Subject: hire projector for care homes and schools

Hello,

We rent equipment to care homes, special schools and libraries. We want a mobile interactive projector: a unit on wheels that one person pushes into a room, and that throws games on the floor, a table or a bed and reacts to hands and feet. We would take 400 a year.

The picture should be at least 1.8 m wide on the floor and 1.2 m on a table 750 mm high. The projecting part must rise by 590 mm, at 20 mm/s, and only while a member of staff holds the control. People lean on things, so rate the lift at 500 N, its own moving weight included. A hand or knee that it meets on the way down must not feel more than 150 N. Raised, it must stand on a 10 degree slope.

Our units go by van every week. They get knocked, stepped on and wiped with disinfectant. Lowered, it has to go under a shelf at 800 mm, and nothing may stick out of a floor space of 750 by 750 mm. Two people lift it in, so 28 kg is the target. It needs a low point for a 50 mm lashing strap. Someone will step on it: allow 1,000 N in the middle of the front edge. Staff also want to carry 1 kg of accessories on it.

It runs all day in rooms up to 30 °C, from a 230 V socket with an ordinary IEC mains cord, at no more than 500 W. It has to pass IEC 62368-1.

We can pay 3,900 euros a unit, and 40,000 euros once for tooling. We understand that you assemble in house and buy from the usual trades: castings, plastics, electronics, joinery, machining, printing, fabrication, profiles and finishing.

Regards,
Purchasing, equipment hire

## Design

## What the room and the van ask

The picture comes first. At a throw ratio of 1, a 1.8 m picture needs 1.8 m of distance, more than the unit is high. An ultra-short-throw projector at 0.28 needs 0.5 m. It is bought: 4.6 kg, 260 W, 356 wide. Stood on end, with the column and the electronics behind it, it leads to a head 366 wide, 285 deep and 530 high.

I estimate the moving head at 17.4 kg, or 170 N, and 180 N with accessories. A 500 N lift leaves about 320 N for someone leaning on the lid.

## Choices that shape the machine

| Question | Option | Result |
|---|---|---|
| Column | two tubes | each needs 610 stroke + 131 between guides + 56 at the ends = 797; on a base 121 high that is 918, over the 800 shelf |
| | **three tubes** | 524 long at most; the lid stands at 728 |
| Lift | strap hoist | yields to a hand, but a worn strap drops the head |
| | **telescopic screw** | holds at any height |
| Coming down | head fixed to the nut | the motor can press with its full force |
| | head resting on the nut | 170 N, over the 150 allowed |
| | **resting, with relief springs** | 58 N, rising to 147 N |
| Housing | moulded | a tool for 366 x 285 x 530 would take most of the tooling money |
| | **folded sheet** | no tool of its own |

## A column that closes to half a metre

The tubes are 110 x 70, 100 x 60 and 90 x 50 extrusions with 2 mm walls and 3 mm between them. Acetal pads, 2.75 thick, fill the gaps. Fully raised, the guides are 131 and 157 apart. The 0.5 of play across each stage rocks the head by 0.5/131 + 0.5/157 = 0.007 rad, or 0.4°, before the coating takes up some of it.

Leaning on the lid's side edge loads one pad with 320 x 183 / 131 = 447 N. Over 736 mm² that is 0.6 MPa.

## Turning the screws

A fixed Tr12 screw stands in a hollow Tr22 one. Each has a lead of 6, so a turn lifts 12 mm.

- **Speed:** 3,600 rpm / 36 x 12 mm = 20 mm/s.
- **Torque needed:** 500 N x 12 mm / 2π = 0.95 N m without friction, about 2.0 with it.
- **Torque available:** 0.19 N m x 36 x 0.44 = 3.0 N m.
- **Wheel teeth:** 3.0 N m puts 133 N on the acetal wheel, about 20 MPa at the root (133 / (14 x 1.25 x 0.38)). A 6901 bearing takes the same 133 N as the worm's thrust.
- **Buckling:** the thin screw's core is 8.5. Even with its top free, it holds π²EI / (4 x 305²) = 1.4 kN.
- **Holding:** the worm's lead angle is 4.5°, and the relays short the motor at rest.
- **Stopping:** with hold-to-run keys alone, a child could run the lift. A latching button beside them cuts the 24 V feed of the lift's relays, so that they drop and short the motor. It releases only with a key that staff keep, and they leave it pressed in after each move.

The motor lies on top of the column and rides with the head, so no cable crosses a joint.

## Meeting a hand on the way down

The head rests on the lift nut, and four springs of 3.7 N/mm, squeezed by 7.5, carry 112 N of its 170. An obstacle lifts the head off the nut at 58 N. A microswitch opens the down relay's coil within 2 mm, at about 90 N. After the full 6 mm the force is 147 N. Reed switches end the driven stroke about 7 mm short of each hard stop. Two stages of 295 would leave 576 under power, 14 too few, so each stage is 305.

## The base

Four castors stand on 524 x 476. A step right on a lobe puts 1,000 N on one of them; with its share of the unit that is 102 + 8 = 110 kg. Castors rated at 60 would be far overloaded, so these are rated at 120, with wheels 32 wide, and stand 100 high. The plate is 4 mm steel with a lobe over each castor, and weighs about 8.4 kg; a full rectangle over the lobes would weigh 11.7. Its rear edge is scooped in for the feet of whoever pushes.

Ribs run from a hub under the column, where they are 25 deep, to each castor boss, where they are 15. At the hub one rib has an I of 4 x 25³ / 12 = 5,200 mm⁴, against 2,200 for the plate's whole 408 mm width at its middle. A stainless hoop takes the strap.

## Materials and processes at 400 a year

| Pieces | Material | Process | What it asks of the shape |
|---|---|---|---|
| Base plate, ribs; bosses, hub | S235 | laser; turned; welded, powder coated | flat blanks, round bosses |
| Hoop | 304 | rod, bent and tapped | straight feet for the threads |
| Three tubes | 6063-T6 | extruded; seating ends milled | constant section; screw ports in outer and inner |
| Guide pads | acetal | moulded thick, skimmed to the gauged gap | flat sliding face |
| Collars, bezel, remote holder | PA12 | sintered | no draft |
| Gearbox, cover, bearing plate | 6061-T6 | milled | bores reached from few sides |
| Worm; wheel | C45; acetal | turned; hobbed | plain journals |
| Nut plate; relief springs | S235; spring steel | laser, zinc; coiled | flat; closed ends |
| Shell, lid, panels, pocket, spine, cradle, trays, guard, rail, grilles | 5052-H32 | laser, brake | one thickness each, open corners |
| Pod, hand cups, speaker boxes | ABS | moulded | 1° draft |
| Pod window | acrylic | laser, bent hot | single curve |
| Circuit boards | FR4 | etched, placed | flat |

Only four small pieces need moulds; the three tubes need extrusion dies.

## Power, leads and air

Mains enters by a fused C14 inlet, passes a two-pole rocker and feeds the projector, a 24 V and a 12 V supply. The spine, shell, rear panel and bottom panel each have an earth stud. The supplies sit on the right, the computer and its boards on the left; mains crosses to the rocker low down, along the bottom panel.

The projector has its own blowers behind open side grilles. The rest gives off about 70 W steadily. Two 80 mm fans at half their free flow (64 m³/h in all) carry that off with a rise of 3 to 4 K. The trays have roofs against what falls through the lid's slots.

Also bought are the castors, telescopic screw, motor, stop button, small computer, camera, speakers and remote.

## Building and opening it

The column is built up from its screw outward, then gets gearbox, spine and bottom panel, and is bolted to the base from below. The projector hangs in keyholes in the spine; the trays follow. The welded shell drops over everything. Six screws free the rear panel, and its leads have loops, so it swings aside for service.

## Check against the brief

| Target | Verdict |
|---|---|
| Picture 1.8 m / 1.2 m | to be tested; by throw ratio 599 / 0.28 = 2.1 m and 445 / 0.28 = 1.59 m |
| Rise 590 at 20 mm/s | to be tested: 2 x 305 - 14 = 596 under power, which leaves 6 for scatter in the reeds, and each mm of that costs 2 of lift. If the rise falls short, the reeds need slots to set them by |
| 500 N lift | met over the column, 2.0 of 3.0 N m; a load at the lid's edge adds guide friction, to be tested |
| Moves only while held | met, as long as staff press the stop button in after each move: hold-to-run keys alone drive the lift, and they do nothing until the staff's key releases the button |
| 150 N on the way down | missed at the worst place: 147 N near the column, 157 with 1 kg in the pocket, and an estimated 200 at a raised corner. Softer relief springs, squeezed further, must keep it under 150 even at that corner with 1 kg in the pocket; their rate has to be worked out with the guides' friction and tested there, and the lift nut may get thicker |
| 10° slope | to be tested; estimated to tip at about 14° forward |
| 800 high, 750 x 750 | met: about 735 where the switch stops it, and about 685 x 637 with the pedals swung out. A thicker lift nut would add to the height, and 65 are left |
| 28 kg | missed: base 10, castors 1.6, column and drive 6.8, sheet metal 6.6, projector 4.6, electronics 2.4 = 32.0 kg estimated. Question to the buyer: will that do? A lighter base would tip sooner |
| 50 mm strap | met: 56 flat |
| 1,000 N step | to be tested; about 136 MPa estimated in the base, against 235, and a front castor can bear slightly more than 60 kg, against its rated 120 |
| 1 kg of accessories | met: the pocket; 10 N on its four M4 screws is 2.5 N each |
| 30 °C; disinfectant; knocks and weekly van trips | to be tested |
| Reacts to hands and feet | to be tested with the camera in place |
| 230 V, IEC cord, 500 W | cord and voltage met; power to be tested: about 450 W with the lift running, and close to 500 as its motor starts; if that goes over, the controller's current limit must come down |
| IEC 62368-1 | to be tested |
| 3,900 euros; 40,000 tooling | not costed; folded sheet, printed small pieces and bought drive parts serve it, but the trades' prices, moulds and dies included, must be added up before release |

These weak spots stay open:

- The steel base costs the mass target, but keeps the weight low; the buyer has yet to answer on it.
- Some plugs on the boards are alike, so each lead must be labelled with the name of its header. The stop button's and limit switches' leads still need headers that no other plug fits.

I have yet to put the softer relief springs into the model that follows, and I won't release it without them.

design.py (build123d, millimetres) builds the pieces and their assembly, and ends with product, the parts list, where each made piece names the folder of its shop programs. Its other words: bodies: what moves as one, the first standing still; joins: how the copies of a body hold; joints: a tree, each at 0 in the pose drawn; holds_by: the pair that keeps a setting, or hand, or load; flexible: thin and springy; stops: copies that meet at the end of a range; couples: gears, screws, belts and cables; followers: pushed along until they touch; rolls: how it runs on the floor; springs: their two ends; cables: drawn only; order: each copy with the way it comes from, and how far; show: about six seconds of the product at work; along: threaded on before the wire is fixed; yearly: how many are made in a year; spec: the ratings, loads, sizes and flows of such a product; drives: what moves each axis; tools: tool points with their payload; unit: two parts of one bought reducer or screw. Part 1 of 4:

FILE: design.py
"""Mobile interactive projector: a sheet-metal head on a three-stage lifting column and a castor base."""

import math

from build123d import *


X, Y, Z = Vector(1, 0, 0), Vector(0, 1, 0), Vector(0, 0, 1)
UP = (Align.CENTER, Align.CENTER, Align.MIN)
DOWN = (Align.CENTER, Align.CENTER, Align.MAX)
SIDES = (1, -1)

# Fasteners
CLEAR = {3: 3.4, 4: 4.5, 5: 5.5, 6: 6.6}
PITCH = {2: 0.4, 3: 0.5, 4: 0.7, 5: 0.8, 6: 1, 8: 1.25, 10: 1.5, 12: 1.75}
RUN_OUT, LEAD_IN = 3, 0.5  # pitches of pilot hole under a thread; chamfer on the mouth of a seat
BUTTON_HEAD = {3: (5.7, 1.65, 2), 4: (7.6, 2.2, 2.5), 5: (9.5, 2.75, 3), 6: (10.5, 3.3, 4)}  # ISO 7380: across, high, key
CAP_HEAD = {2: (3.8, 2, 1.5), 4: (7, 4, 3), 5: (8.5, 5, 4)}  # ISO 4762
WASHER = {2: (2.2, 5, 0.3), 4: (4.3, 12, 1), 8: (8.4, 16, 1.6)}  # ISO 7089, and ISO 7093 for M4
HEX_NUT = {2: (4, 1.6)}  # ISO 4032: across flats, high
CIRCLIP = {12: (11.5, 1, 1.8), 25: (23.9, 1.2, 3)}  # DIN 471: groove, thick, wide
DOWEL_D, DOWEL_L, DOWEL_HOLE = 5, 12, 4.98  # ISO 2338, and the reamed hole that it is pressed into
DOWEL_CLEAR, DOWEL_SLOT = 5.1, 6.5  # the hole that it slips into, and the length of the slot for the second of a pair
SUNK_HEAD, SUNK_HOLE = 5.5, 3.5  # ISO 7046 M3
CLINCH = {3: (4.2, 6.3, 1.5), 4: (5.4, 7.9, 2), 5: (6.4, 8.7, 2)}  # hole, body, height
STANDOFF_HOLE = {3: 4.2, 4: 7.1}
PUSH_FIT, GLUE_GAP, DRAFT = 0.08, 0.05, 1  # interference in plastics; room for adhesive; degrees on moulded walls

# Castors
WHEEL_D, WHEEL_W, HUB_W, CENTRE_D, AXLE_D = 75, 32, 36, 59, 8
CASTOR_H, TRAIL, SWIVEL_D, SWIVEL_H, FORK_T, KING_D = 100, 30, 44, 5, 3, 12
STEM_D, STEM_L = 12, 15
AXLE_Z = WHEEL_D / 2 - CASTOR_H

# Base
TRACK, FRONT_Y, REAR_Y, BASE_T = 524, -68, 408, 4
LOBE_R, NECK_R, SCOOP_ANGLE, SCOOP_R = 55, 60, 33, 190
BOSS_D, BOSS_H = 35, 17
BASE_Z = CASTOR_H + BOSS_H
BASE_TOP = BASE_Z + BASE_T
LOBES = [(-TRACK / 2, FRONT_Y), (TRACK / 2, FRONT_Y), (TRACK / 2, REAR_Y), (-TRACK / 2, REAR_Y)]
SWIVEL_ANGLES = [-120, -98, -62, -100]
HOOP_X, HOOP_Y, HOOP_D, HOOP_H, HOOP_R, HOOP_TAP = -240, 61, 10, 35, 20, 10
HOOP_SPAN = 96
RIB_DEPTH, RIB_END_DEPTH, RIB_LEVEL, RIB_SNIPE, RIB_HUB_D, RIB_HUB_BORE = 25, 15, 100, 5, 40, 22
RIB_L = (math.hypot(TRACK, REAR_Y - FRONT_Y) - RIB_HUB_D - BOSS_D) / 2

# Column; its heights count from the top of the base
COLUMN_Y, LIFT = 170, 610  # between the hard stops; the reed switches leave 596 of it under power
STAGE = LIFT / 2
OUTER, MIDDLE, INNER = (110, 70, 4), (100, 60, 10.5), (90, 50, 8)  # width, depth, corner
TUBE_WALL, TUBE_GAP, TUBE_L = 2, 3, 524
OUTER_PORTS, INNER_PORTS, PORT_TAP = (101, 61), (76, 36), 16
PORT_THREAD = {OUTER_PORTS: 5, INNER_PORTS: 6}
MIDDLE_Z, INNER_Z, INNER_L = 6, 38, 499
COLUMN_TOP = INNER_Z + INNER_L
PAD_W, PAD_H, PAD_X, PEG_D, PEG_PITCH = 20, 40, 27, 8, 18
PAD_PLAY = 0.5  # across each stage between bare tubes; their powder coat leaves about 0.35
PAD_T, PAD_BLANK_T = TUBE_GAP - PAD_PLAY / 2, 3.6  # as skimmed for tubes of nominal size, and as moulded
PAD_LOW, PAD_HIGH = 24, TUBE_L - 32  # from the foot of each tube
COLLAR_T, COLLAR_TONGUE, COLLAR_PLAY, COLLAR_GLUE, COLLAR_NOSE, COLLAR_EDGE = 3, 9, 0.7, 0.4, 12, 0.5
LINER_GAP, LINER_T, LINER_LAP = 1, 1, 3
MAGNET_D, MAGNET_T = 4, 4
PLUG_H, PLUG_PLAY, PLUG_SCREW_X, PLUG_TAP, PLUG_BORE, PLUG_HOLE_X, PLUG_HOLE_D = 14, 0.5, 11, 7, 32, 34, 20
PLUG_PEG_HOLE, PLUG_KEEPERS = CAP_HEAD[4][0] + 0.1, [(s * 20, s * 12) for s in SIDES]
PLUG_SIZE = (MIDDLE[0] - 2 * (TUBE_WALL + PLUG_PLAY), MIDDLE[1] - 2 * (TUBE_WALL + PLUG_PLAY), MIDDLE[2] - TUBE_WALL)
NUT_PLATE_T, NUT_D, NUT_H, NUT_FLANGE, NUT_FLANGE_T, NUT_SCREW_X = 4, 32, 30, (60, 44, 6), 12, 23
NUT_Z = INNER_Z - NUT_PLATE_T - NUT_FLANGE_T
SHOULDER_D, SHOULDER_L, SHOULDER_HEAD_D, SHOULDER_HEAD_H, SHOULDER_THREAD = 6, 10, 10, 4.5, (2.4, 9.5)  # ISO 7379, M5
LIFT_OFF = SHOULDER_L - NUT_PLATE_T  # how far the head can rise off the lift nut
SPRING_D, SPRING_WIRE, SPRING_COILS, SPRING_FREE, SPRING_FITTED, SPRING_PITCH = 8, 0.9, 5, 17.5, 10, (30, 30)
SCREW_LEAD, FIXED_D, HOLLOW_D, HOLLOW_BORE = 6, 12, 22, 15  # ISO 2904, two starts of pitch 3: the roots are 8.5 and 18.5
FIXED_COLLAR_D, FIXED_COLLAR_H, FIXED_SQUARE, ANCHOR_D, ANCHOR_L = 18, 3, 10, 8, 17
INNER_NUT_D, INNER_NUT_H, STOP_D, STOP_H, STOP_STEM = 18, 18, 14.5, 5, (5, 10)
FIXED_TOP, HOLLOW_TOP = FIXED_COLLAR_H + INNER_NUT_H + STAGE, NUT_Z + NUT_H + STAGE
DRIVER_AF, DRIVER_H, DRIVER_BORE, DRIVER_PIN, DRIVE_TUBE_D, SHAFT_AF = 24, 20, 18, (4, 22), 31.5, 10
RAIL_X, RAIL_Y, RAIL_W, RAIL_T, RAIL_FOOT_W, RAIL_FOOT_L, RAIL_TONGUE = 18.5, 5.5, 23, 3, 14, 16.5, (4, 5)
RAIL_SCREWS = [(RAIL_X + RAIL_FOOT_W / 2 + s * 3.5, 17) for s in SIDES]
REED_L, REED_W, REED_T, REED_PITCH, REED_HOLE_X, REED_X, REED_BEYOND = 23, 14, 6, 14, -3.5, 35, 9
MAGNET_Z = MIDDLE_Z + PAD_HIGH - PEG_PITCH / 2 - INNER_Z  # this and the next heights count from the foot of the inner tube
REED_Z = (MAGNET_Z + REED_BEYOND, MAGNET_Z - STAGE - REED_BEYOND)  # the magnet never passes a reed, so each opens in one zone only
TRIP_L, TRIP_H, TRIP_T, TRIP_BELOW, TRIP_PITCH, TRIP_HOLE, TRIP_PLUNGER_X, TRIP_PLUNGER_D = 19.8, 10.2, 6.4, 2.9, 9.5, 2.35, -2.5, 2  # subminiature microswitch
TRIP_TAGS, TRIP_TAG, TRIP_EYE = (-8, 0.8, 8), (0.5, 6.4, 3.2), 1.6
TRIP_HINGE, TRIP_REACH, TRIP_LEVER_W, TRIP_SLOPE, TRIP_FREE_SLOPE = (-8.6, 7.6), 16, 3.6, 2, 12.5  # its lever, as set and as released
TRIP_SLOT = (5, 3)  # the switch is slid down 0.5 past its click with the nut plate seated, and clamped there
TRIP_X, TRIP_Z = 31, LIFT_OFF + SHOULDER_HEAD_H + TRIP_HINGE[1] + TRIP_REACH * math.sin(math.radians(TRIP_SLOPE)) + 0.15

# Gearbox; its heights count from the top of the column, its y from the column's axis
BEARINGS = {"686": (6, 13, 5), "6000": (10, 26, 8), "6001": (12, 28, 8), "6805": (25, 37, 7), "6901": (12, 24, 6)}
TIGHT, BONDED = 0.01, 0.02  # interference of a pressed ring, m5 on a journal and N7 in a seat; play of one that retaining compound holds
MODULE, WHEEL_TEETH, WORM_PITCH_D, BACKLASH = 1.25, 36, 16, 0.2
LEAD_ANGLE = math.asin(MODULE / WORM_PITCH_D)
WORM_LEAD = math.pi * MODULE / math.cos(LEAD_ANGLE)
GEAR_PITCH_D = MODULE * WHEEL_TEETH / math.cos(LEAD_ANGLE)
WORM_Y, WORM_Z = (GEAR_PITCH_D + WORM_PITCH_D) / 2, 35
WORM_L, WORM_NECK_D, WORM_COLLAR, WORM_TAIL_D, WORM_TAIL_AT, WORM_SOCKET, WORM_PIN_D, CENTRE_DEPTH = 26, 12.6, (15, 2), 8, 22, (8.5, 18), 3, 2
WORM_CHAMFER = (WORM_PITCH_D - WORM_NECK_D) / 2 + MODULE  # from the thread's tip down past its root
WORM_FLOAT = 0.15  # between the motor's pilot and the thrust bearing, so that the flange seats first
GEAR_FACE, GEAR_HUB_D, GEAR_HUB_H, GEAR_STEP_D, GEAR_FLOAT = 14, 20, 3.5, 14.5, 0.5
HEX_HOLE, THRUST_STEP = SHAFT_AF + 0.06, 1  # the step can touch only a bearing's inner ring
GEAR_TWIST = math.degrees(2 * GEAR_FACE * math.tan(LEAD_ANGLE) / GEAR_PITCH_D)
WORM_TURN = GEAR_TWIST / 2 * WHEEL_TEETH - 180  # so that a thread stands in a gap of the wheel
BOX_W, BOX_FRONT, BOX_REAR, BOX_H, BOX_FLANGE_T, BOX_WALL_T, TOWER_W, BOX_FILLET = 100, -43, 68.5, 50, 8, 12, 64, 10.5
CHAMBER_D, CHAMBER_Z, BOX_SHAFT_HOLE, BOX_SINK_D, BOX_SINK = 49, 24, 22, 11.5, 3.5
BOX_CABLE_X, BOX_CABLE_W, BOX_BOLT_X, BOX_BOLT_Z, DOWEL_DEPTH = 39, 10, 42, (14, 36), 8
TONGUE_AT, TONGUE_HOLE, GUARD_TOP_SCREWS = (RAIL_X + RAIL_TONGUE[0] / 2, RAIL_Y + RAIL_T / 2), (5.5, 6), [(s * 20, 50) for s in SIDES]
BOX_TAP, WORM_BORE, WORM_BORE_DEPTH, WORM_SEAT_DEPTH = 10, 20.5, 52, 9
COVER_T, COVER_FRONT, COVER_SPIGOT, COVER_RELIEF = 8, -30, 4, (20, 1.5)
SPIGOT_D = CHAMBER_D - 0.06
COVER_SCREWS = [(x, y) for x in (-25, 25) for y in (-22, 50)]
MOTOR_D, MOTOR_L, MOTOR_SHAFT_D, MOTOR_EAR, MOTOR_FLANGE_T, MOTOR_POST_H = 52, 90, 8, 31, 4, 3
BRUSH_TAGS = [(s * 6, -MOTOR_D / 2 - 4, 8 - MOTOR_L) for s in SIDES]
GEAR_Z = WORM_Z - GEAR_FACE / 2
LOWER_BEARING_Z, UPPER_BEARING_Z = CHAMBER_Z - BEARINGS["6001"][2], BOX_H - COVER_SPIGOT
WORM_END, WORM_SHOULDER, WORM_TIP = 0.5 - TOWER_W / 2, WORM_SEAT_DEPTH - TOWER_W / 2, WORM_TAIL_AT + BEARINGS["686"][2] + LEAD_IN  # along the worm, from the middle of its thread
WORM_CLIP, WORM_PIN_AT = WORM_SHOULDER - BEARINGS["6901"][2], (WORM_SHOULDER + WORM_COLLAR[1] - WORM_L / 2) / 2

# Head; its heights count from its underside, its y from the face of the brow
HEAD_Z, HEAD_W, HEAD_D, HEAD_H = 198, 366, 285, 530
SHEET, BEND_R = 1.5, 1.5
BEND_OUT = SHEET + BEND_R
EDGE_BREAK = 0.3  # every metal blank has its cut edges brushed to this radius before it is bent, welded or coated; they are drawn square
INSIDE_X, SHELL_PLAY = HEAD_W / 2 - SHEET, 0.4  # a side, for bends and coats
CREASE, BROW = 255, 409
RECESS = [(39, 378), (29, 394)]
SLOT_AT, SLOT_W, SLOT_H, SLOT_R = (167, 489.5), 83, 30, 12
GRILLE_AT, GRILLE_W, GRILLE_H, GRILLE_LUG_R, GRILLE_LUG_PITCH = (47, 184), 72, 140, 5, 76
MESH_W, MESH_H, MESH_WEB = 14, 30, 1.2
GRILLE_T, GRILLE_LAP = 1, 6
GRILLE_BLANK = (GRILLE_W + 2 * GRILLE_LAP, GRILLE_H + 2 * GRILLE_LAP, 3)
SIDE_SCREW_Y, SIDE_SCREW_Z, REAR_SCREW_Y, REAR_SCREW_Z, FRONT_SCREW_Z = 164, (75, 457), 272, 260, 15
LID_SCREW_X = (-160, 0, 160)
INLET_AT, INLET_CUT = (239, 29), (27.5, 32)  # IEC 60320 C14 with fuse drawer
LABEL_AT, LABEL_W, LABEL_H = (238, 75), 80, 54
HDMI_AT, HDMI_CUT, SIDE_USB_AT = (220, 450), (22, 18), [(220, 410), (220, 370)]  # on the left side
SHELL_STUD_AT = (215, 85)
OVAL_AT, OVAL_W, OVAL_H, EYE_X, EYE_D = (-66.5, 427), 38, 18, 9.5, 5
VENT_X, VENT_Y, VENT_L, VENT_W, VENT_PITCH, VENT_ROWS = (-114, -38, 38, 114), 150, 54, 3.5, 7, 5
SPEAKER_X, SPEAKER_Y, SOUND_HOLE_D, SOUND_RING = 128, 70, 6, 12
CUP_DEPTH, CUP_RAKE, CUP_WALL, CUP_FLANGE = 44, 25, 1.8, 4

# Sensor pod; its z points out along its sloping face
POD_TOP, POD_TILT, POD_W, POD_L, POD_D, POD_WALL = 522, 42, 140, 61, 46, 2.2
POD_ARC_R, POD_SPLAY, POD_RIM, POD_SINK, POD_EDGE_R = 166, 7, 5, 0.5, 2.5
POD_HOLE_W, POD_HOLE_Z = 143, (452, 522.5)
STATUS_AT, STATUS_W, STATUS_H, STATUS_DEPTH = 53, 20, 5, 0.6
POD_TAB_W, POD_TAB_L, POD_SCREW_X, POD_SCREW_Z = 120, 36, 22, 24
WINDOW_T, WINDOW_ANGLE, LENS_HOLE_D, LENS_D = 2, 22.5, 20, 18
POD_BOARD_PITCH, CAMERA_Z, CAMERA_W, LAMP_X, LAMP_Z, LAMP_W, LAMP_H = 28, 35, 32, 34, 43.5, 32, 35
POST_D, POST_HOLE, LAMP_OPENING, LAMP_OPENING_X = 4.4, (1.8, 6), (43, 23), 38.5
LAMP_LEDS = [(5 + 4 * k, 3 if k % 2 else -3) for k in range(-2, 3)]  # on their board
AERIAL_AT, AERIAL_SIZE = (45, 24), (30, 10, 0.3)
LID_SADDLES = [(76, y) for y in (46, 140, 225)]  # they hold the pod's leads over the spine's open shoulder

# Rear
REAR_FLANGE, REAR_FLANGE_Z = 22, 40
KEYPAD_AT, KEYPAD_W, KEYPAD_H, KEYPAD_CUT = (-125, 506), 51, 27, (38, 18)
HALT_AT, HALT_FACE, HALT_CUT, HALT_L = (-70, 506), 30, (24, 24), 24  # the lift's stop button; its square hole keeps it from turning with the key
ROCKER_AT, ROCKER_CUT, ROCKER_FACE, ROCKER_PLAY = (-158, 20), (28.5, 22), (31, 25), 1
USB_AT, USB_CUT, REAR_STUD_AT = (135, 262), (20, 12), (100, 110)
STAY_L = 45
POCKET_W, POCKET_D, POCKET_Z, POCKET_HIGH, POCKET_LOW, POCKET_STEP_X, POCKET_R = 336, 62, 49, 276, 118, -31, 32
POCKET_T, POCKET_RETURN, POCKET_SCREW_X = 2, 20, 156
POCKET_SCREWS = [(POCKET_SCREW_X, 25), (POCKET_SCREW_X, POCKET_HIGH - 25), (-POCKET_SCREW_X, 25), (-POCKET_SCREW_X, POCKET_LOW - 25)]
REMOTE_AT, REMOTE_W, REMOTE_FOOT_W, REMOTE_L, REMOTE_T = (-130, 456), 60, 40, 135, 18
HOLDER_T, HOLDER_TOP, HOLDER_BAND, HOLDER_W, HOLDER_SCREW_X = 2.5, 82, 18, 70, 30
HOLDER_BACK = 10  # carries the remote past the keypad, however it leans

# Chassis
SPINE_T, SPINE_R, SPINE_Y = 3, 4, COLUMN_Y + BOX_FRONT  # its rear face
SPINE_TOP, SPINE_SHOULDER, SPINE_FLANGE_Y, SPINE_FLANGE_Z = 518, 496, 176, (15, 466)
SPINE_FOOT_W, SPINE_FOOT_Y, FOOT_SCREW_X, FOOT_SCREW_Y, TOP_PLATE_W, TOP_PLATE_Y = 330, 94, (-140, -50, 50, 140), 104, 140, 72
SPINE_WINDOWS = [(0, 235, 110, 400), (131, 170, 58, 140), (-131, 170, 58, 140), (131, 343, 58, 166), (-131, 343, 58, 166)]  # x, z, wide, high
LOW_GROMMET, HIGH_GROMMET, GROMMET_D = (110, 42), (79, 474), 30
SPINE_STUDS, FLOOR_STUD_AT = [(x, 52) for x in (150, 83, 163, 70, 137)], (80, 147)  # earth from the inlet, and to terminal block, shell, rear and bottom panel
BUFFER_D, BUFFER_H, BUFFERS = 20, 10, [(-48, 98), (48, 98), (0, 205)]  # they bear the lid when someone leans on it
GUARD_W, GUARD_Y, GUARD_FOOT, GUARD_TAB, GUARD_TOP_TAB = 120, 210, 40, (30, 18), (70, 20)
GUARD_SCREWS, SADDLES = [(s * 69, z) for s in SIDES for z in (170, 330, 420)], [(s * 40, z) for s in SIDES for z in (60, 279, 330)]
CRADLE_Z, CRADLE_FRAME, CRADLE_WINDOW, CRADLE_BOLTS, CRADLE_EAR = 254, (300, 270, 12), (220, 222, 15), (276, 380), 24
KEYHOLE_D, KEYHOLE_DROP, DRIVER_HOLE = 11, 10, 9
FLOOR_FLANGE, FLOOR_FRONT_FLANGE, FLOOR_PLAY, UPSTAND_H, DRAINS = 12, 22, 0.2, 37, [(s * 115, 134) for s in SIDES]
FAN_X, FAN_Y, FAN_S, FAN_T, FAN_PITCH, FAN_BORE, FAN_HUB = 102, 205, 80, 25, 71.5, 76.4, 35
BLOCK_AT, BLOCK_PITCH, BLOCK_H, BLOCK_ENTRY, BLOCK_SCREW_X = (0, 243), 12, 22, 8, 24
TRAY_X, TRAY_W, TRAY_Z, TRAY_H, TRAY_STAND, TRAY_SCREWS = 117, 110, 263.5, 383, 12, (86, 361)
TRAY_Y = SPINE_Y - SPINE_T + TRAY_STAND
ROOF_L, ROOF_SLOPE = 38, 5
POWER_TRAY_T, SUPPLY_SCREW_IN = 2, 2  # a screw may enter a supply no deeper
SUPPLY_W, SUPPLY_H, SUPPLY_STEP, SUPPLY_PITCH = 97, 30, 17, 9.5
LIFT_SUPPLY, LOGIC_SUPPLY = (159, 171.5, (117, 77)), (129, 370.5, (105, 77))  # length, height of its middle, holes
PC_W, PC_L, PC_T, PC_Z, VESA = 108, 117, 37, 165, 75
BOARD_T, BOARD_STAND, BOARD_HOLE = 1.6, 8, 3.2
CONTROL_BOARD, AMPLIFIER_BOARD = (100, 110, 382, (90, 100)), (80, 44, 292, (70, 34))  # wide, high, height of its middle, holes
HALL_BOARD_D, HALL_SCREW_X, HALL_HOLE_D = 46, 17, 7
SPEAKER_W, SPEAKER_CUT, SPEAKER_PITCH, SPEAKER_Z, SPEAKER_BOX_H = 78, 73, 63, 523, 40
SPEAKER_MOUNTS, ISOLATOR_D, ISOLATOR_LIP, SLEEVE_D = [(-13, 20), (13, 20), (0, -10)], 11, 2, 5
BOX_WALL, BOSS_OUT, BOSS_HOLE, BOSS_L, SPEAKER_FOOT_H, SPEAKER_LEAD_Y = 2, 7, 2.8, 10, 6, -27
BREATHER_D, BREATHER_ANGLES = 12, (0, 90, 180, 225, 270, 315)
SHELF_W, SHELF_Y, SHELF_Z = 50, 49, SPEAKER_Z - SPEAKER_BOX_H - SPEAKER_FOOT_H - ISOLATOR_LIP

# Projector, stood on end with its optics uppermost
PROJECTOR_W, PROJECTOR_FRONT = 356, 3
PROJECTOR_FOOT, PROJECTOR_TOP, PROJECTOR_BACK, PROJECTOR_SCREWS = 52, 447, 115, (240, 180)
PROJECTOR_VALLEY, PROJECTOR_EAVE = (42, 376), (31, 414)
PROJECTOR_NOSE = 10
GLASS_X, GLASS_FOOT_W, GLASS_TOP_W, GLASS_H, GLASS_T = -82, 120, 70, 33, 1.5
PORT_Y, PORT_X = 80, {"mains": 110, "hdmi": -101, "serial": -119, "input": -83}

# Where the leads plug in, on each unit's own x and y
CONTROL_PLUGS = {"supply": (-28, -47), "motor": (-28, 47), "hall": (-7, 49), "limits": (8, 49), "keys": (23, 49), "remote": (35, 49), "fan 1": (-8, -49), "fan 2": (4, -49), "stop": (-18, -49)}
CONTROLLER_AT, CONTROLLER_USB = (22, 4), (0, -24, 6)  # the module, and its own USB socket from there
AMPLIFIER_PLUGS = {"supply": (-22, -15), "audio": (18, -16), "left": (4, 16), "right": (20, 16), "lamp 1": (-24, 16), "lamp 2": (-12, 16)}
HALL_PLUG, LAMP_PLUG = (0, 16), (-10, 0)
PC_TOP_PORTS, PC_FOOT_PORTS = {"supply": -42, "audio": -24, "camera": -4, "socket": 17, "control": 38}, {"aerial": -38, "hdmi": -16, "serial": 2, "side 1": 21, "side 2": 40}
PLUG_L, PLUG_NOSE = 22, (12, 5, 8)
TAB, RECEPTACLE = (0.8, 6.3, 8), (5, 9, 22)  # DIN 46244 tab and its insulated push-on terminal


# ---------------------------------------------------------------- helpers

def at(origin, z=Z, x=None):
    """The place whose own z and x point the given ways."""
    z = Vector(z)
    return Location(Plane(origin=origin, z_dir=z, x_dir=x or (Y if abs(z.X) > 0.9 else X)))


def grid(pitch, centre=(0, 0)):
    return [(centre[0] + i * pitch[0] / 2, centre[1] + j * pitch[1] / 2) for i in SIDES for j in SIDES]


def grown(size, by):
    """A rounded rectangle's width, depth and corner, that much further out."""
    return size[0] + 2 * by, size[1] + 2 * by, size[2] + by


def fold(root, out, up, width, leg, t=SHEET, r=BEND_R, angle=90):
    """A bend and its leg. root: the middle of the line where the outer face stops being flat; the sheet runs on toward out and turns toward up."""
    plane = Plane(origin=root, x_dir=out, z_dir=Vector(out).cross(Vector(up)))
    turn = lambda radius, a: Vector(radius * math.sin(math.radians(a)), r + t - radius * math.cos(math.radians(a)))
    run = Vector(math.cos(math.radians(angle)), math.sin(math.radians(angle))) * leg
    with BuildPart() as flange:
        with BuildSketch(plane):
            with BuildLine():
                for radius in (r, r + t):
                    ThreePointArc(turn(radius, 0), turn(radius, angle / 2), turn(radius, angle))
                Line(turn(r, 0), turn(r + t, 0))
                Polyline(turn(r, angle), turn(r, angle) + run, turn(r + t, angle) + run, turn(r + t, angle))
            make_face()
        extrude(amount=width / 2, both=True)
    return flange.part


def block(x, y, z):
    """A box between two limits on each axis."""
    with BuildPart() as box:
        with Locations((sum(x) / 2, sum(y) / 2, sum(z) / 2)):
            Box(abs(x[1] - x[0]), abs(y[1] - y[0]), abs(z[1] - z[0]))
    return box.part


def turned(*outline):
    """A solid of revolution about z from its (radius, z) corners."""
    with BuildPart() as solid:
        with BuildSketch(Plane.XZ):
            Polygon(*outline, align=None)
        revolve(axis=Axis.Z)
    return solid.part


def hexagon(af, low, high):
    with BuildPart() as prism:
        with BuildSketch(Plane.XY.offset(low)):
            RegularPolygon(af / 2, 6, major_radius=False)
        extrude(amount=high - low)
    return prism.part


def ring(bore, outside, height):
    return turned((bore / 2, 0), (outside / 2, 0), (outside / 2, height), (bore / 2, height))


def tapped(d, depth):
    """A blind thread and its pilot hole, down from z = 0."""
    core, floor = (d - PITCH[d]) / 2, -depth - RUN_OUT * PITCH[d]
    return turned((0, 0), (d / 2, 0), (d / 2, -depth), (core, -depth), (core, floor), (0, floor))


def seat(d, depth):
    """A bore with its lead-in, down from z = 0."""
    return turned((0, 0), (d / 2 + LEAD_IN, 0), (d / 2, -LEAD_IN), (d / 2, -depth), (0, -depth))


def cored(d, depth):
    """A moulded screw hole that narrows down from z = 0."""
    return turned((0, 0), (d / 2, 0), (d / 2 - depth * math.tan(math.radians(0.6 * DRAFT)), -depth), (0, -depth))


def barbs(width, panel=SHEET):
    """The two snaps of a panel fitting whose body is that wide."""
    with BuildPart() as snaps:
        with BuildSketch(Plane.XZ):
            Polygon((width / 2 - 0.5, -panel - 0.1), (width / 2 - 0.5, -panel - 7), (width / 2 + 0.7, -panel - 0.1), align=None)
            mirror(about=Plane.YZ)
        extrude(amount=3, both=True)
    return snaps.part


# ---------------------------------------------------------------- standard parts

def make_button_screw(d, length):
    across, high, key = BUTTON_HEAD[d]
    with BuildPart() as screw:
        with BuildSketch(Plane.XZ):
            with BuildLine():
                Polyline((key * 0.62, high), (0, high), (0, -length), (d * 0.39, -length), (d / 2, d * 0.11 - length), (d / 2, 0), (across / 2, 0), (across / 2, high * 0.15))
                RadiusArc((across / 2, high * 0.15), (key * 0.62, high), -across * 0.55)
            make_face()
        revolve(axis=Axis.Z)
        add(hexagon(key, high * 0.4, high), mode=Mode.SUBTRACT)
    return screw.part


def make_cap_screw(d, length):
    across, high, key = CAP_HEAD[d]
    with BuildPart() as screw:
        add(turned((0, -length), (d * 0.39, -length), (d / 2, d * 0.11 - length), (d / 2, 0), (across / 2, 0), (across / 2, high * 0.9), (across * 0.45, high), (0, high)))
        add(hexagon(key, high * 0.45, high), mode=Mode.SUBTRACT)
    return screw.part


def make_countersunk_screw(length):
    with BuildPart() as screw:
        add(turned((0, -length), (1.2, -length), (1.5, 0.3 - length), (1.5, 1.5 - SUNK_HEAD / 2), (SUNK_HEAD / 2, 0), (0, 0)))
        Box(3, 0.6, 2.4, mode=Mode.SUBTRACT)
        Box(0.6, 3, 2.4, mode=Mode.SUBTRACT)
    return screw.part


def make_tapping_screw(d, length):
    with BuildPart() as screw:
        add(turned((0, -length), (d * 0.1, -length), (d / 2, d * 0.8 - length), (d / 2, 0), (d * 0.95, 0), (d * 0.95, d * 0.48), (d * 0.63, d * 0.83), (0, d * 0.83)))
        with Locations((0, 0, d * 0.83)):
            Box(d, d * 0.2, d * 0.9, mode=Mode.SUBTRACT)
            Box(d * 0.2, d, d * 0.9, mode=Mode.SUBTRACT)
    return screw.part


def make_washer(d):
    return ring(*WASHER[d])


def make_hex_nut(d):
    across, high = HEX_NUT[d]
    with BuildPart() as nut:
        add(hexagon(across, 0, high))
        Hole(d / 2)
    return nut.part


def make_lock_nut():
    with BuildPart() as nut:
        add(hexagon(13, 0, 6.8))
        add(turned((0, 6.8), (6.3, 6.8), (6.3, 8.4), (5.5, 9.2), (0, 9.2)))
        Hole(ANCHOR_D / 2)
    return nut.part


def make_shoulder_screw():
    """Its shoulder seats on z = 0."""
    (neck, long), top = SHOULDER_THREAD, SHOULDER_L + SHOULDER_HEAD_H
    with BuildPart() as screw:
        add(turned((0, -long), (2, -long), (2.5, 0.5 - long), (2.5, -neck), (1.9, -neck), (1.9, 0), (SHOULDER_D / 2, 0), (SHOULDER_D / 2, SHOULDER_L), (SHOULDER_HEAD_D / 2, SHOULDER_L),
                   (SHOULDER_HEAD_D / 2, top - 0.4), (SHOULDER_HEAD_D / 2 - 0.4, top), (0, top)))
        add(hexagon(3, top - 2.4, top), mode=Mode.SUBTRACT)
    return screw.part


def make_dowel():
    r = DOWEL_D / 2
    return turned((0, 0), (r - LEAD_IN, 0), (r, LEAD_IN), (r, DOWEL_L - LEAD_IN), (r - LEAD_IN, DOWEL_L), (0, DOWEL_L))


def make_flange_nut():
    with BuildPart() as nut:
        add(hexagon(7, 0, 4.6))
        add(turned((0, 0), (5, 0), (5, 0.8), (3.4, 1.5), (0, 1.5)))
        Hole(2)
    return nut.part


def make_clinch_nut(d):
    hole, body, high = CLINCH[d]
    return turned((d / 2, -0.9), (hole / 2, -0.9), (hole / 2, 0), (body / 2, 0), (body / 2, high), (d / 2, high))


def make_standoff(d, length):
    return ring(d, STANDOFF_HOLE[d], length)


def make_stud():
    return turned((0, 0), (2, 0), (2, 9.5), (1.55, 10), (0, 10))


def make_ring_terminal():
    with BuildPart() as terminal:
        add(ring(4.3, 8, 0.8))
        add(block((3, 9), (-1.5, 1.5), (0, 0.8)))
        with Locations(at((8, 0, 2.2), X)):
            Cylinder(2.2, 8, align=UP)
    return terminal.part


def make_inner_ring(size):
    bore, outside, width = BEARINGS[size]
    return ring(bore, bore + 0.32 * (outside - bore), width)


def make_outer_ring(size):
    bore, outside, width = BEARINGS[size]
    return ring(bore + 0.32 * (outside - bore) + 0.6, outside, width)


def make_circlip(d):
    groove, thick, wide = CIRCLIP[d]
    with BuildPart() as clip:
        add(ring(groove, groove + 2 * wide, thick))
        add(block((0, d), (-1, 1), (0, thick)), mode=Mode.SUBTRACT)
    return clip.part


def circlip_groove(d, face):
    """The (radius, z) corners of the groove for a circlip that lies under that face."""
    groove, thick, _ = CIRCLIP[d]
    return [(d / 2, face - thick - 0.1), (groove / 2, face - thick - 0.1), (groove / 2, face), (d / 2, face)]


def make_receptacle():
    """Its mouth lies on z = 0."""
    with BuildPart() as receptacle:
        with BuildSketch():
            RectangleRounded(*RECEPTACLE[:2], 1.5)
        extrude(amount=RECEPTACLE[2] / 2)
        Cylinder(RECEPTACLE[0] / 2 - 0.2, RECEPTACLE[2], align=UP)
        Box(TAB[0] - PUSH_FIT, TAB[1], TAB[2] + 1, align=UP, mode=Mode.SUBTRACT)
    return receptacle.part


def make_grommet(hole, bore, overhang):
    lip = hole / 2 + overhang
    return turned((bore / 2, -ISOLATOR_LIP), (lip, -ISOLATOR_LIP), (lip, 0), (hole / 2, 0), (hole / 2, SPINE_T), (lip, SPINE_T), (lip, SPINE_T + ISOLATOR_LIP), (bore / 2, SPINE_T + ISOLATOR_LIP))


def make_isolator_sleeve():
    """The screw clamps through it, and leaves the rubber free."""
    long = SPINE_T + 2 * ISOLATOR_LIP
    return turned((1.8, -long), (SLEEVE_D / 2, -long), (SLEEVE_D / 2, 0), (ISOLATOR_D / 2, 0), (ISOLATOR_D / 2, 1), (1.8, 1))


def make_buffer():
    with BuildPart() as buffer:
        Cone(BUFFER_D / 2, BUFFER_D / 2 - 2.25, BUFFER_H, align=UP)
        fillet(buffer.edges().sort_by(Axis.Z)[-1], 3)
    return buffer.part


def make_saddle():
    with BuildPart() as saddle:
        with BuildSketch(Plane.YZ):
            RectangleRounded(25, 27.5, 3, align=(Align.CENTER, Align.MIN))
            with Locations((0, 1.5)):
                RectangleRounded(22, 24.5, 1.5, align=(Align.CENTER, Align.MIN), mode=Mode.SUBTRACT)
        extrude(amount=2.5, both=True)
        Box(20, 25, 1.5, align=UP)
    return saddle.part


# ---------------------------------------------------------------- base and castors

def make_base_plate():
    side, scoop = TRACK / 2, math.radians(SCOOP_ANGLE)
    neck = math.sqrt((LOBE_R + NECK_R) ** 2 - NECK_R ** 2)  # from a lobe's centre to where its neck meets the straight edge
    share = LOBE_R / (LOBE_R + NECK_R)
    front, rear = Vector(side, FRONT_Y), Vector(side, REAR_Y)
    tail = rear + Vector(-math.sin(scoop), math.cos(scoop)) * LOBE_R
    apex = tail.Y - tail.X * math.tan(scoop) + SCOOP_R * (1 / math.cos(scoop) - 1)
    blend = Vector(SCOOP_R * math.sin(scoop), apex + SCOOP_R * (1 - math.cos(scoop)))
    with BuildPart() as plate:
        with BuildSketch():
            with BuildLine():
                Line((0, FRONT_Y), front - X * neck)
                RadiusArc(front - X * neck, front + Vector(-neck, -NECK_R) * share, NECK_R)
                ThreePointArc(front + Vector(-neck, -NECK_R) * share, front + Vector(1, -1).normalized() * LOBE_R, front + Vector(NECK_R, neck) * share)
                RadiusArc(front + Vector(NECK_R, neck) * share, front + Y * neck, NECK_R)
                Line(front + Y * neck, rear - Y * neck)
                RadiusArc(rear - Y * neck, rear + Vector(NECK_R, -neck) * share, NECK_R)
                ThreePointArc(rear + Vector(NECK_R, -neck) * share, rear + X * LOBE_R, tail)
                Line(tail, blend)
                RadiusArc(blend, (0, apex), SCOOP_R)
                mirror(about=Plane.YZ)
            make_face()
            with Locations(*grid(OUTER_PORTS, (0, COLUMN_Y))):
                Circle(CLEAR[PORT_THREAD[OUTER_PORTS]] / 2, mode=Mode.SUBTRACT)
            with Locations((0, COLUMN_Y)):
                Rectangle(FIXED_SQUARE + 0.2, FIXED_SQUARE + 0.2, mode=Mode.SUBTRACT)  # keeps the fixed screw from turning
            with Locations((HOOP_X, HOOP_Y), (HOOP_X, HOOP_Y + HOOP_SPAN)):
                Circle(CLEAR[5] / 2, mode=Mode.SUBTRACT)
        extrude(amount=BASE_T)
    return plate.part


def make_castor_boss():
    return turned((STEM_D / 2, 0), (BOSS_D / 2 - LEAD_IN, 0), (BOSS_D / 2, LEAD_IN), (BOSS_D / 2, BOSS_H), (STEM_D / 2, BOSS_H))


def make_base_rib():
    """One of four between the hub and the castor bosses; its upper corners clear their welds."""
    with BuildPart() as rib:
        with BuildSketch() as outline:
            Polygon((0, 0), (0, -RIB_DEPTH), (RIB_LEVEL, -RIB_DEPTH), (RIB_L, -RIB_END_DEPTH), (RIB_L, 0), align=None)
            chamfer(outline.vertices().group_by(Axis.Y)[-1], RIB_SNIPE)
        extrude(amount=BASE_T)
    return rib.part


def make_base_hub():
    """The ribs meet on it, and a socket spanner reaches the anchor nut through it."""
    r = RIB_HUB_D / 2
    return turned((RIB_HUB_BORE / 2, 0), (r - LEAD_IN, 0), (r, LEAD_IN), (r, RIB_DEPTH), (RIB_HUB_BORE / 2, RIB_DEPTH))


HOOP_FEET = [at((0, y, 0), -Z) for y in (0, HOOP_SPAN)]


def make_hoop():
    with BuildPart() as hoop:
        with BuildLine() as path:
            FilletPolyline((0, 0, 0), (0, 0, HOOP_H), (0, HOOP_SPAN, HOOP_H), (0, HOOP_SPAN, 0), radius=HOOP_R)
        with BuildSketch():
            Circle(HOOP_D / 2)
        sweep(path=path.line)
        with Locations(*HOOP_FEET):
            add(tapped(5, HOOP_TAP), mode=Mode.SUBTRACT)
    return hoop.part


def make_castor_swivel():
    under = -SWIVEL_H - FORK_T - 0.4
    return turned((0, under - 2), (KING_D / 2 + 2.5, under - 2), (KING_D / 2 + 2.5, under), (KING_D / 2, under), (KING_D / 2, -SWIVEL_H), (SWIVEL_D / 2, -SWIVEL_H), (SWIVEL_D / 2, -2.5),
                  (SWIVEL_D / 2 - 2.5, 0), (STEM_D / 2, 0), (STEM_D / 2, STEM_L - 1), (STEM_D / 2 - 1, STEM_L), (0, STEM_L))


def make_castor_fork():
    top, half = -SWIVEL_H - 0.2, HUB_W / 2 + FORK_T
    with BuildPart() as fork:
        with BuildSketch(Plane.XZ):  # cheeks
            Polygon((-half, top), (-half + 3, -20), (TRAIL - 8, AXLE_Z - 5), (TRAIL + 9, AXLE_Z), (TRAIL + 6, -22), (TRAIL + 26, -20), (TRAIL + 26, -14), (TRAIL - 6, top), align=None)
            with Locations((TRAIL, AXLE_Z)):
                Circle(9.5)
        extrude(amount=half, both=True)
        with BuildSketch():  # they wrap round the front of the swivel
            Circle(half)
            Rectangle(2 * WHEEL_D, 2 * half, align=(Align.MIN, Align.CENTER))
        extrude(amount=-CASTOR_H, mode=Mode.INTERSECT)
        with BuildSketch(Plane.XY.offset(top - FORK_T)):
            Circle(HUB_W / 2)
            Rectangle(2 * WHEEL_D, HUB_W, align=(Align.MIN, Align.CENTER))
        extrude(amount=-CASTOR_H, mode=Mode.SUBTRACT)
        with Locations((0, 0, top)):
            Cylinder(SWIVEL_D / 2, FORK_T, align=DOWN)
            Hole(KING_D / 2 + 0.1, FORK_T)
        with Locations(at((TRAIL, 0, AXLE_Z), Y)):
            Cylinder(AXLE_D / 2, 2 * half + 14)
            add(hexagon(11, half, half + 4))
            add(hexagon(11, -half - 4, -half))
    return fork.part


def make_castor_pedal():
    with BuildPart() as pedal:
        with BuildSketch(Plane.XZ):
            Polygon((38, -15), (46, -17.5), (54, -23), (62, -26), (80, -16), (79, -13), (63, -18), (59, -10), (52, -6), (38, -9), align=None)
        extrude(amount=HUB_W / 2, both=True)
        with BuildSketch():
            RectangleRounded(2 * 80, HUB_W, 8)
        extrude(amount=-CASTOR_H, mode=Mode.INTERSECT)
    return pedal.part


def make_wheel_centre():
    hub, rim = HUB_W / 2 - 0.2, WHEEL_W / 2 - 0.5
    half = [(AXLE_D / 2 + 0.1, hub), (9, hub), (12, rim), (CENTRE_D / 2 - 5, rim - 2), (CENTRE_D / 2 - 3, rim), (CENTRE_D / 2, rim)]
    return turned(*[(r, -z) for r, z in half], *half[::-1])


def make_tyre():
    with BuildPart() as tyre:
        Cylinder(WHEEL_D / 2, WHEEL_W)
        fillet(tyre.edges().filter_by(GeomType.CIRCLE), 4)
        Hole(CENTRE_D / 2)
        with Locations((0, 0, -4.5), (0, 0, 3.5)):
            add(ring(WHEEL_D - 1.2, WHEEL_D + 2, 1), mode=Mode.SUBTRACT)  # tread grooves
    return tyre.part


# ---------------------------------------------------------------- column

def port_core(ports):
    return PORT_THREAD[ports] - PITCH[PORT_THREAD[ports]]


def tube_corners(size, ports=None):
    """The outline and the hollow of an extrusion, each as (x, y, radius) corners."""
    half_w, half_d, corner = size[0] / 2, size[1] / 2, size[2]
    hollow = [(half_w - TUBE_WALL, half_d - TUBE_WALL, corner - TUBE_WALL)]
    if ports:  # a screw port fills each corner
        web = port_core(ports) / 2 + TUBE_WALL
        x, y = ports[0] / 2 - web, ports[1] / 2 - web
        hollow = [(half_w - TUBE_WALL, y, 1), (x, y, web), (x, half_d - TUBE_WALL, 1)]
    return [[(i * x, j * y, r) for i, j in ((1, 1), (-1, 1), (-1, -1), (1, -1)) for x, y, r in quarter[::i * j]] for quarter in ([(half_w, half_d, corner)], hollow)]


def rounded_polygon(corners):
    with BuildSketch() as polygon:
        Polygon(*[corner[:2] for corner in corners], align=None)
        for x, y, radius in corners:
            if radius:
                fillet(polygon.vertices().sort_by_distance((x, y, 0))[0], radius)
    return polygon.sketch


def tube_section(size, ports=None):
    outline, hollow = [rounded_polygon(corners) for corners in tube_corners(size, ports)]
    with BuildSketch() as section:
        add(outline)
        add(hollow, mode=Mode.SUBTRACT)
        if ports:
            with Locations(*grid(ports)):
                Circle(port_core(ports) / 2, mode=Mode.SUBTRACT)
    return section.sketch


def faces_of(size, height, inside=False):
    """The middle of each of a tube's four walls at that height, with z out of the wall and y along the tube."""
    return [at(way * (half - TUBE_WALL * inside) + Z * height, way * (-1 if inside else 1), Z.cross(way)) for way, half in ((X, size[0] / 2), (Y, size[1] / 2), (-X, size[0] / 2), (-Y, size[1] / 2))]


def pad_places(size, height, inside=False):
    """One pad on each narrow wall, and one near either corner of each wide wall, where they stop the tubes twisting."""
    return [face * Pos(x, 0) for face, spots in zip(faces_of(size, height, inside), ((0,), (-PAD_X, PAD_X)) * 2) for x in spots]


def peg_holes(size, *heights):
    return [pad * Pos(0, s * PEG_PITCH / 2) for height in heights for pad in pad_places(size, height) for s in SIDES]


def plug_screws(size):
    return [at((x, y, PLUG_H / 2), Y * math.copysign(1, y)) for x, y in grid((2 * PLUG_SCREW_X, size[1]))]


def make_outer_tube():
    """Its foot is milled square, as it sets the column upright round the fixed screw."""
    with BuildPart() as tube:
        extrude(tube_section(OUTER, OUTER_PORTS), amount=TUBE_L)
        with Locations(*grid(OUTER_PORTS)):
            Cylinder(PORT_THREAD[OUTER_PORTS] / 2, PORT_TAP, align=UP, mode=Mode.SUBTRACT)
        with Locations(*peg_holes(OUTER, PAD_HIGH)):
            Hole(PEG_D / 2, TUBE_WALL + 1)
    return tube.part


def make_middle_tube():
    with BuildPart() as tube:
        extrude(tube_section(MIDDLE), amount=TUBE_L)
        with Locations(*peg_holes(MIDDLE, PAD_LOW, PAD_HIGH)):
            Hole(PEG_D / 2, TUBE_WALL + 1)
        with Locations(*plug_screws(MIDDLE)):
            Hole(PLUG_PEG_HOLE / 2, TUBE_WALL + 1)
    return tube.part


def make_inner_tube():
    """Both ends are milled square, as they hold the gearbox and the lift nut in line with the screws."""
    with BuildPart() as tube:
        extrude(tube_section(INNER, INNER_PORTS), amount=INNER_L)
        with Locations(*[(x, y, z) for x, y in grid(INNER_PORTS) for z in (0, INNER_L - PORT_TAP)]):
            Cylinder(PORT_THREAD[INNER_PORTS] / 2, PORT_TAP, align=UP, mode=Mode.SUBTRACT)
        with Locations(*peg_holes(INNER, PAD_LOW)):
            Hole(PEG_D / 2, TUBE_WALL + 1)
    return tube.part


def guide_pad(thick):
    with BuildPart() as pad:
        Box(PAD_W, PAD_H, thick, align=UP)
        chamfer(pad.edges().group_by(Axis.Z)[-1].filter_by(Axis.X), thick - PAD_T + 1)
        with GridLocations(1, PEG_PITCH, 1, 2):
            Cylinder((PEG_D + PUSH_FIT) / 2, TUBE_WALL - 0.1, align=DOWN)
        chamfer(pad.edges().group_by(Axis.Z)[0], 0.3)
        with GridLocations(1, PEG_PITCH, 1, 2):
            Hole((MAGNET_D - PUSH_FIT) / 2)  # cores the peg, and holds grease or the limit magnet
    return pad.part


def make_guide_pad():
    """Each column's pads are skimmed to the gaps gauged on its coated tubes."""
    return guide_pad(PAD_T)


def collar(size, guided):
    """A wiper frame that is bonded on a tube's mouth; the adhesive also fills the gap behind its four tongues."""
    with BuildPart() as frame:
        with BuildSketch():
            RectangleRounded(*size)
            RectangleRounded(*grown(guided, COLLAR_PLAY), mode=Mode.SUBTRACT)
        extrude(amount=COLLAR_T)
        for face, wide in zip(faces_of(size, 0, inside=True), (PAD_W, 2 * PAD_W) * 2):
            with BuildSketch(Plane(origin=face.position, x_dir=face.z_axis.direction, z_dir=face.z_axis.direction.cross(Z))):
                Polygon((COLLAR_GLUE, 0), (COLLAR_GLUE, 1 - COLLAR_TONGUE), (COLLAR_GLUE + LEAD_IN, -COLLAR_TONGUE), (TUBE_GAP - COLLAR_PLAY, -COLLAR_TONGUE), (TUBE_GAP - COLLAR_PLAY, 0), align=None)
            extrude(amount=wide / 2, both=True)
    return frame.part

def make_outer_collar():
    """Its feathered nose leads the head's liner onto the outer tube, and leaves no ledge for a finger."""
    with BuildPart() as frame:
        for z, size in ((COLLAR_T, OUTER), (COLLAR_NOSE, grown(MIDDLE, COLLAR_PLAY + COLLAR_EDGE))):
            with BuildSketch(Plane.XY.offset(z)):
                RectangleRounded(*size)
        loft()
        with BuildSketch():
            RectangleRounded(*grown(MIDDLE, COLLAR_PLAY))
        extrude(amount=COLLAR_NOSE, mode=Mode.SUBTRACT)
        add(collar(OUTER, MIDDLE))
    return frame.part


def make_middle_collar():
    return collar(MIDDLE, INNER)


def make_magnet():
    with BuildPart() as magnet:
        Cylinder(MAGNET_D / 2, MAGNET_T, align=UP)
    return magnet.part


def make_bearing_plate():
    """It floats in the middle tube, which it carries on the heads of its four screws."""
    with BuildPart() as plate:
        with BuildSketch():
            RectangleRounded(*PLUG_SIZE)
            Circle(PLUG_BORE / 2, mode=Mode.SUBTRACT)
            with GridLocations(2 * PLUG_HOLE_X, 1, 2, 1):
                Circle(PLUG_HOLE_D / 2, mode=Mode.SUBTRACT)
            with Locations(*PLUG_KEEPERS):
                Circle(2, mode=Mode.SUBTRACT)
        extrude(amount=PLUG_H)
        with Locations(at((0, 0, 0), -Z)):
            add(seat(*BEARINGS["6805"][1:]), mode=Mode.SUBTRACT)
        with Locations(*plug_screws(PLUG_SIZE)):
            add(tapped(4, PLUG_TAP), mode=Mode.SUBTRACT)
    return plate.part


def make_nut_plate():
    with BuildPart() as plate:
        with BuildSketch():
            RectangleRounded(*INNER)
            Circle(NUT_D / 2 + 0.2, mode=Mode.SUBTRACT)
            with Locations(*grid(INNER_PORTS)):
                Circle(CLEAR[6] / 2, mode=Mode.SUBTRACT)
            with GridLocations(2 * NUT_SCREW_X, 1, 2, 1):
                Circle(SHOULDER_D / 2 + 0.15, mode=Mode.SUBTRACT)
            with Locations(*RAIL_SCREWS):
                Circle(1.5, mode=Mode.SUBTRACT)
        extrude(amount=NUT_PLATE_T)
    return plate.part


def make_fixed_screw():
    """It is solid wherever it carries load; its square keeps it from turning in the base plate."""
    r, stud = FIXED_D / 2, ANCHOR_D / 2
    with BuildPart() as screw:
        add(turned((0, -ANCHOR_L), (stud - 0.7, -ANCHOR_L), (stud, 0.7 - ANCHOR_L), (stud, 0), (FIXED_COLLAR_D / 2, 0), (FIXED_COLLAR_D / 2, FIXED_COLLAR_H), (r, FIXED_COLLAR_H), (r, FIXED_TOP), (0, FIXED_TOP)))
        Box(FIXED_SQUARE, FIXED_SQUARE, BASE_T - 0.5, align=DOWN)
        with Locations((0, 0, FIXED_TOP)):
            Hole(STOP_STEM[0] / 2, STOP_STEM[1] + 2)
    return screw.part


def make_screw_stop():
    """It is screwed into the top of the fixed screw once the inner nut is on."""
    (d, long), r = STOP_STEM, STOP_D / 2
    return turned((0, -long), (d / 2, -long), (d / 2, 0), (r, 0), (r, STOP_H - LEAD_IN), (r - LEAD_IN, STOP_H), (0, STOP_H))


def make_inner_nut():
    """Bronze, staked in the foot of the hollow screw."""
    return ring(FIXED_D + 0.1, INNER_NUT_D, INNER_NUT_H)


def make_hollow_screw():
    bore, _, width = BEARINGS["6805"]
    journal, collar_r, r, top = bore / 2, bore / 2 + 1.7, HOLLOW_D / 2, HOLLOW_TOP + DRIVER_H
    with BuildPart() as screw:
        add(turned((0, FIXED_COLLAR_H), (journal - LEAD_IN, FIXED_COLLAR_H), (journal, FIXED_COLLAR_H + LEAD_IN), *circlip_groove(bore, MIDDLE_Z), (journal, MIDDLE_Z + width), (collar_r, MIDDLE_Z + width),
                   (collar_r, NUT_Z), (r, NUT_Z), (r, HOLLOW_TOP), (DRIVER_BORE / 2, HOLLOW_TOP), (DRIVER_BORE / 2, top), (0, top)))
        with Locations(at((0, 0, FIXED_COLLAR_H), -Z)):
            CounterBoreHole(HOLLOW_BORE / 2, INNER_NUT_D / 2, INNER_NUT_H)
        with Locations(at((0, 0, HOLLOW_TOP + DRIVER_H / 2), Y)):
            Hole(DRIVER_PIN[0] / 2)
    return screw.part


def make_hexagon_driver():
    """It is pinned on the hollow screw once the lift nut is on."""
    with BuildPart() as driver:
        add(hexagon(DRIVER_AF, 0, DRIVER_H))
        Hole(DRIVER_BORE / 2)
        with Locations(at((0, 0, DRIVER_H / 2), Y)):
            Hole(DRIVER_PIN[0] / 2)
    return driver.part


def make_driver_pin():
    return ring(DRIVER_PIN[0] - 1.6, *DRIVER_PIN)


def make_lift_nut():
    """The head only rests on it, so the screw can't pull the head down onto what is under it."""
    with BuildPart() as nut:
        with BuildSketch():
            RectangleRounded(*NUT_FLANGE)
            with GridLocations(2 * NUT_SCREW_X, 1, 2, 1):
                Circle(2.5, mode=Mode.SUBTRACT)
        extrude(amount=NUT_FLANGE_T)
        Cylinder(NUT_D / 2, NUT_H, align=UP)
        Hole(HOLLOW_D / 2 + 0.05)
        with Locations(*[(x, y, NUT_FLANGE_T) for x, y in grid(SPRING_PITCH)]):
            Hole(SPRING_D / 2 + 0.25, SPRING_FITTED)
    return nut.part


def make_relief_spring():
    """Four of them bear 112 N of the head's 170 N."""
    return ring(SPRING_D - 2 * SPRING_WIRE, SPRING_D, SPRING_FITTED)


def make_drive_tube():
    """Its origin is at the top of the column. The lower bearing locates it; the wheel and the upper bearing float."""
    foot, r, end = NUT_Z + NUT_H + 2 - COLUMN_TOP, DRIVE_TUBE_D / 2, UPPER_BEARING_Z + BEARINGS["6000"][2]
    with BuildPart() as tube:
        add(turned((0, foot), (r, foot), (r, -6), (8, -6), (8, LOWER_BEARING_Z), (6, LOWER_BEARING_Z), *circlip_groove(12, CHAMBER_Z + CIRCLIP[12][1] + 0.1), (6, GEAR_Z), (5, GEAR_Z), (5, end - LEAD_IN),
                   (5 - LEAD_IN, end), (0, end)))
        add(hexagon(SHAFT_AF, GEAR_Z, UPPER_BEARING_Z - 2 * GEAR_FLOAT))
        add(hexagon(DRIVER_AF + 0.2, foot, -22), mode=Mode.SUBTRACT)
    return tube.part


REEDS, TRIP = [at((REED_X, RAIL_Y, z), -Y) for z in REED_Z], at((TRIP_X, RAIL_Y, TRIP_Z), -Y, -X)
REED_HOLES = [reed * Pos(REED_HOLE_X, s * REED_PITCH / 2) for reed in REEDS for s in SIDES]
TRIP_HOLES = [TRIP * Pos(s * TRIP_PITCH / 2, 0) for s in SIDES]


def make_switch_rail():
    """It stands on the nut plate and carries the trip switch, both reed switches and their leads; its tongue enters the gearbox."""
    out, (tongue_w, tongue_l) = 2 * RAIL_T, RAIL_TONGUE
    with BuildPart() as rail:
        with BuildSketch(Plane((RAIL_X, RAIL_Y, 0), X, -Y)) as web:
            Polygon((0, out), (RAIL_FOOT_W, out), (RAIL_FOOT_W, out + RAIL_T), (RAIL_W, 2 * out), (RAIL_W, REED_Z[0] + REED_L / 2), (tongue_w, INNER_L - tongue_l), (tongue_w, INNER_L + tongue_l),
                    (0, INNER_L + tongue_l), align=None)
            chamfer(web.vertices().group_by(Axis.Y)[-1], 1)
        extrude(amount=RAIL_T, dir=Y)
        add(fold((RAIL_X + RAIL_FOOT_W / 2, RAIL_Y, out), -Z, Y, RAIL_FOOT_W, RAIL_FOOT_L - out, RAIL_T, RAIL_T))
        with Locations(*[(x, y, RAIL_T) for x, y in RAIL_SCREWS]):
            Hole(CLEAR[3] / 2, RAIL_T)
        with Locations(*REED_HOLES):
            Hole(1.5, RAIL_T)
        with BuildSketch(*[Plane(hole) for hole in TRIP_HOLES]):
            SlotOverall(*TRIP_SLOT, rotation=90)
        extrude(amount=-RAIL_T, mode=Mode.SUBTRACT)
    return rail.part


def make_reed_switch():
    with BuildPart() as reed:
        Box(REED_W, REED_L, REED_T, align=UP)
        add(block((-REED_W / 2, 0), (-REED_L / 2, REED_L / 2), (REED_T / 2, REED_T)), mode=Mode.SUBTRACT)
        with Locations(*[(REED_HOLE_X, s * REED_PITCH / 2) for s in SIDES]):
            Hole(1.6)
    return reed.part


def make_trip_switch():
    """It lies on z = 0, with its lever toward +y."""
    top = TRIP_H - TRIP_BELOW
    with BuildPart() as case:
        with Locations((0, top - TRIP_H / 2)):
            Box(TRIP_L, TRIP_H, TRIP_T, align=UP)
        chamfer(case.edges().filter_by(Axis.Z), 0.4)
        with GridLocations(TRIP_PITCH, 1, 2, 1):
            Hole(TRIP_HOLE / 2)
        with Locations((TRIP_PLUNGER_X, top - 1.4, TRIP_T / 2)):
            Box(TRIP_PLUNGER_D + 0.9, 2.8, TRIP_PLUNGER_D + 0.1, mode=Mode.SUBTRACT)  # the plunger's guide
        with Locations((*TRIP_HINGE, TRIP_T / 2)):
            Cylinder(0.65, TRIP_LEVER_W + 0.2, mode=Mode.SUBTRACT)
        with BuildSketch(Plane.XY.offset(TRIP_T - 1.2)):  # joint of case and cover
            with Locations((0, top - TRIP_H / 2)):
                Rectangle(TRIP_L, TRIP_H)
                Rectangle(TRIP_L - 0.4, TRIP_H - 0.4, mode=Mode.SUBTRACT)
        extrude(amount=0.15, mode=Mode.SUBTRACT)
    return case.part


def make_trip_lever():
    """As released, with the plunger that follows it."""
    foot, tip = TRIP_H - TRIP_BELOW - 1, TRIP_HINGE[1] + (TRIP_PLUNGER_X - TRIP_HINGE[0]) * math.tan(math.radians(TRIP_FREE_SLOPE)) - 0.1
    with BuildPart() as lever:
        with Locations(Location((*TRIP_HINGE, TRIP_T / 2), (0, 0, TRIP_FREE_SLOPE))):
            Cylinder(0.6, TRIP_LEVER_W)
            Box(TRIP_REACH, 0.3, TRIP_LEVER_W, align=(Align.MIN, Align.CENTER, Align.CENTER))
        with Locations(at((TRIP_PLUNGER_X, foot, TRIP_T / 2), Y)):
            Cylinder(TRIP_PLUNGER_D / 2, tip - foot, align=UP)
    return lever.part


def make_trip_terminals():
    with BuildPart() as tags:
        with Locations(*[(x, -TRIP_BELOW - TRIP_TAG[1] / 2, TRIP_T / 2) for x in TRIP_TAGS]):
            Box(*TRIP_TAG)
        with Locations(*[at((x, 2.2 - TRIP_BELOW - TRIP_TAG[1], TRIP_T / 2), X) for x in TRIP_TAGS]):
            Cylinder(TRIP_EYE / 2, 2, mode=Mode.SUBTRACT)
    return tags.part


# ---------------------------------------------------------------- gearbox

BOX_BOLTS = [at((s * BOX_BOLT_X, BOX_FRONT, z), -Y) for s in SIDES for z in BOX_BOLT_Z]
BOX_DOWELS = [at((s * BOX_BOLT_X, BOX_FRONT, sum(BOX_BOLT_Z) / 2), -Y) for s in SIDES]
STAY_HOLE = at((0, BOX_REAR, COVER_T / 2), Y)
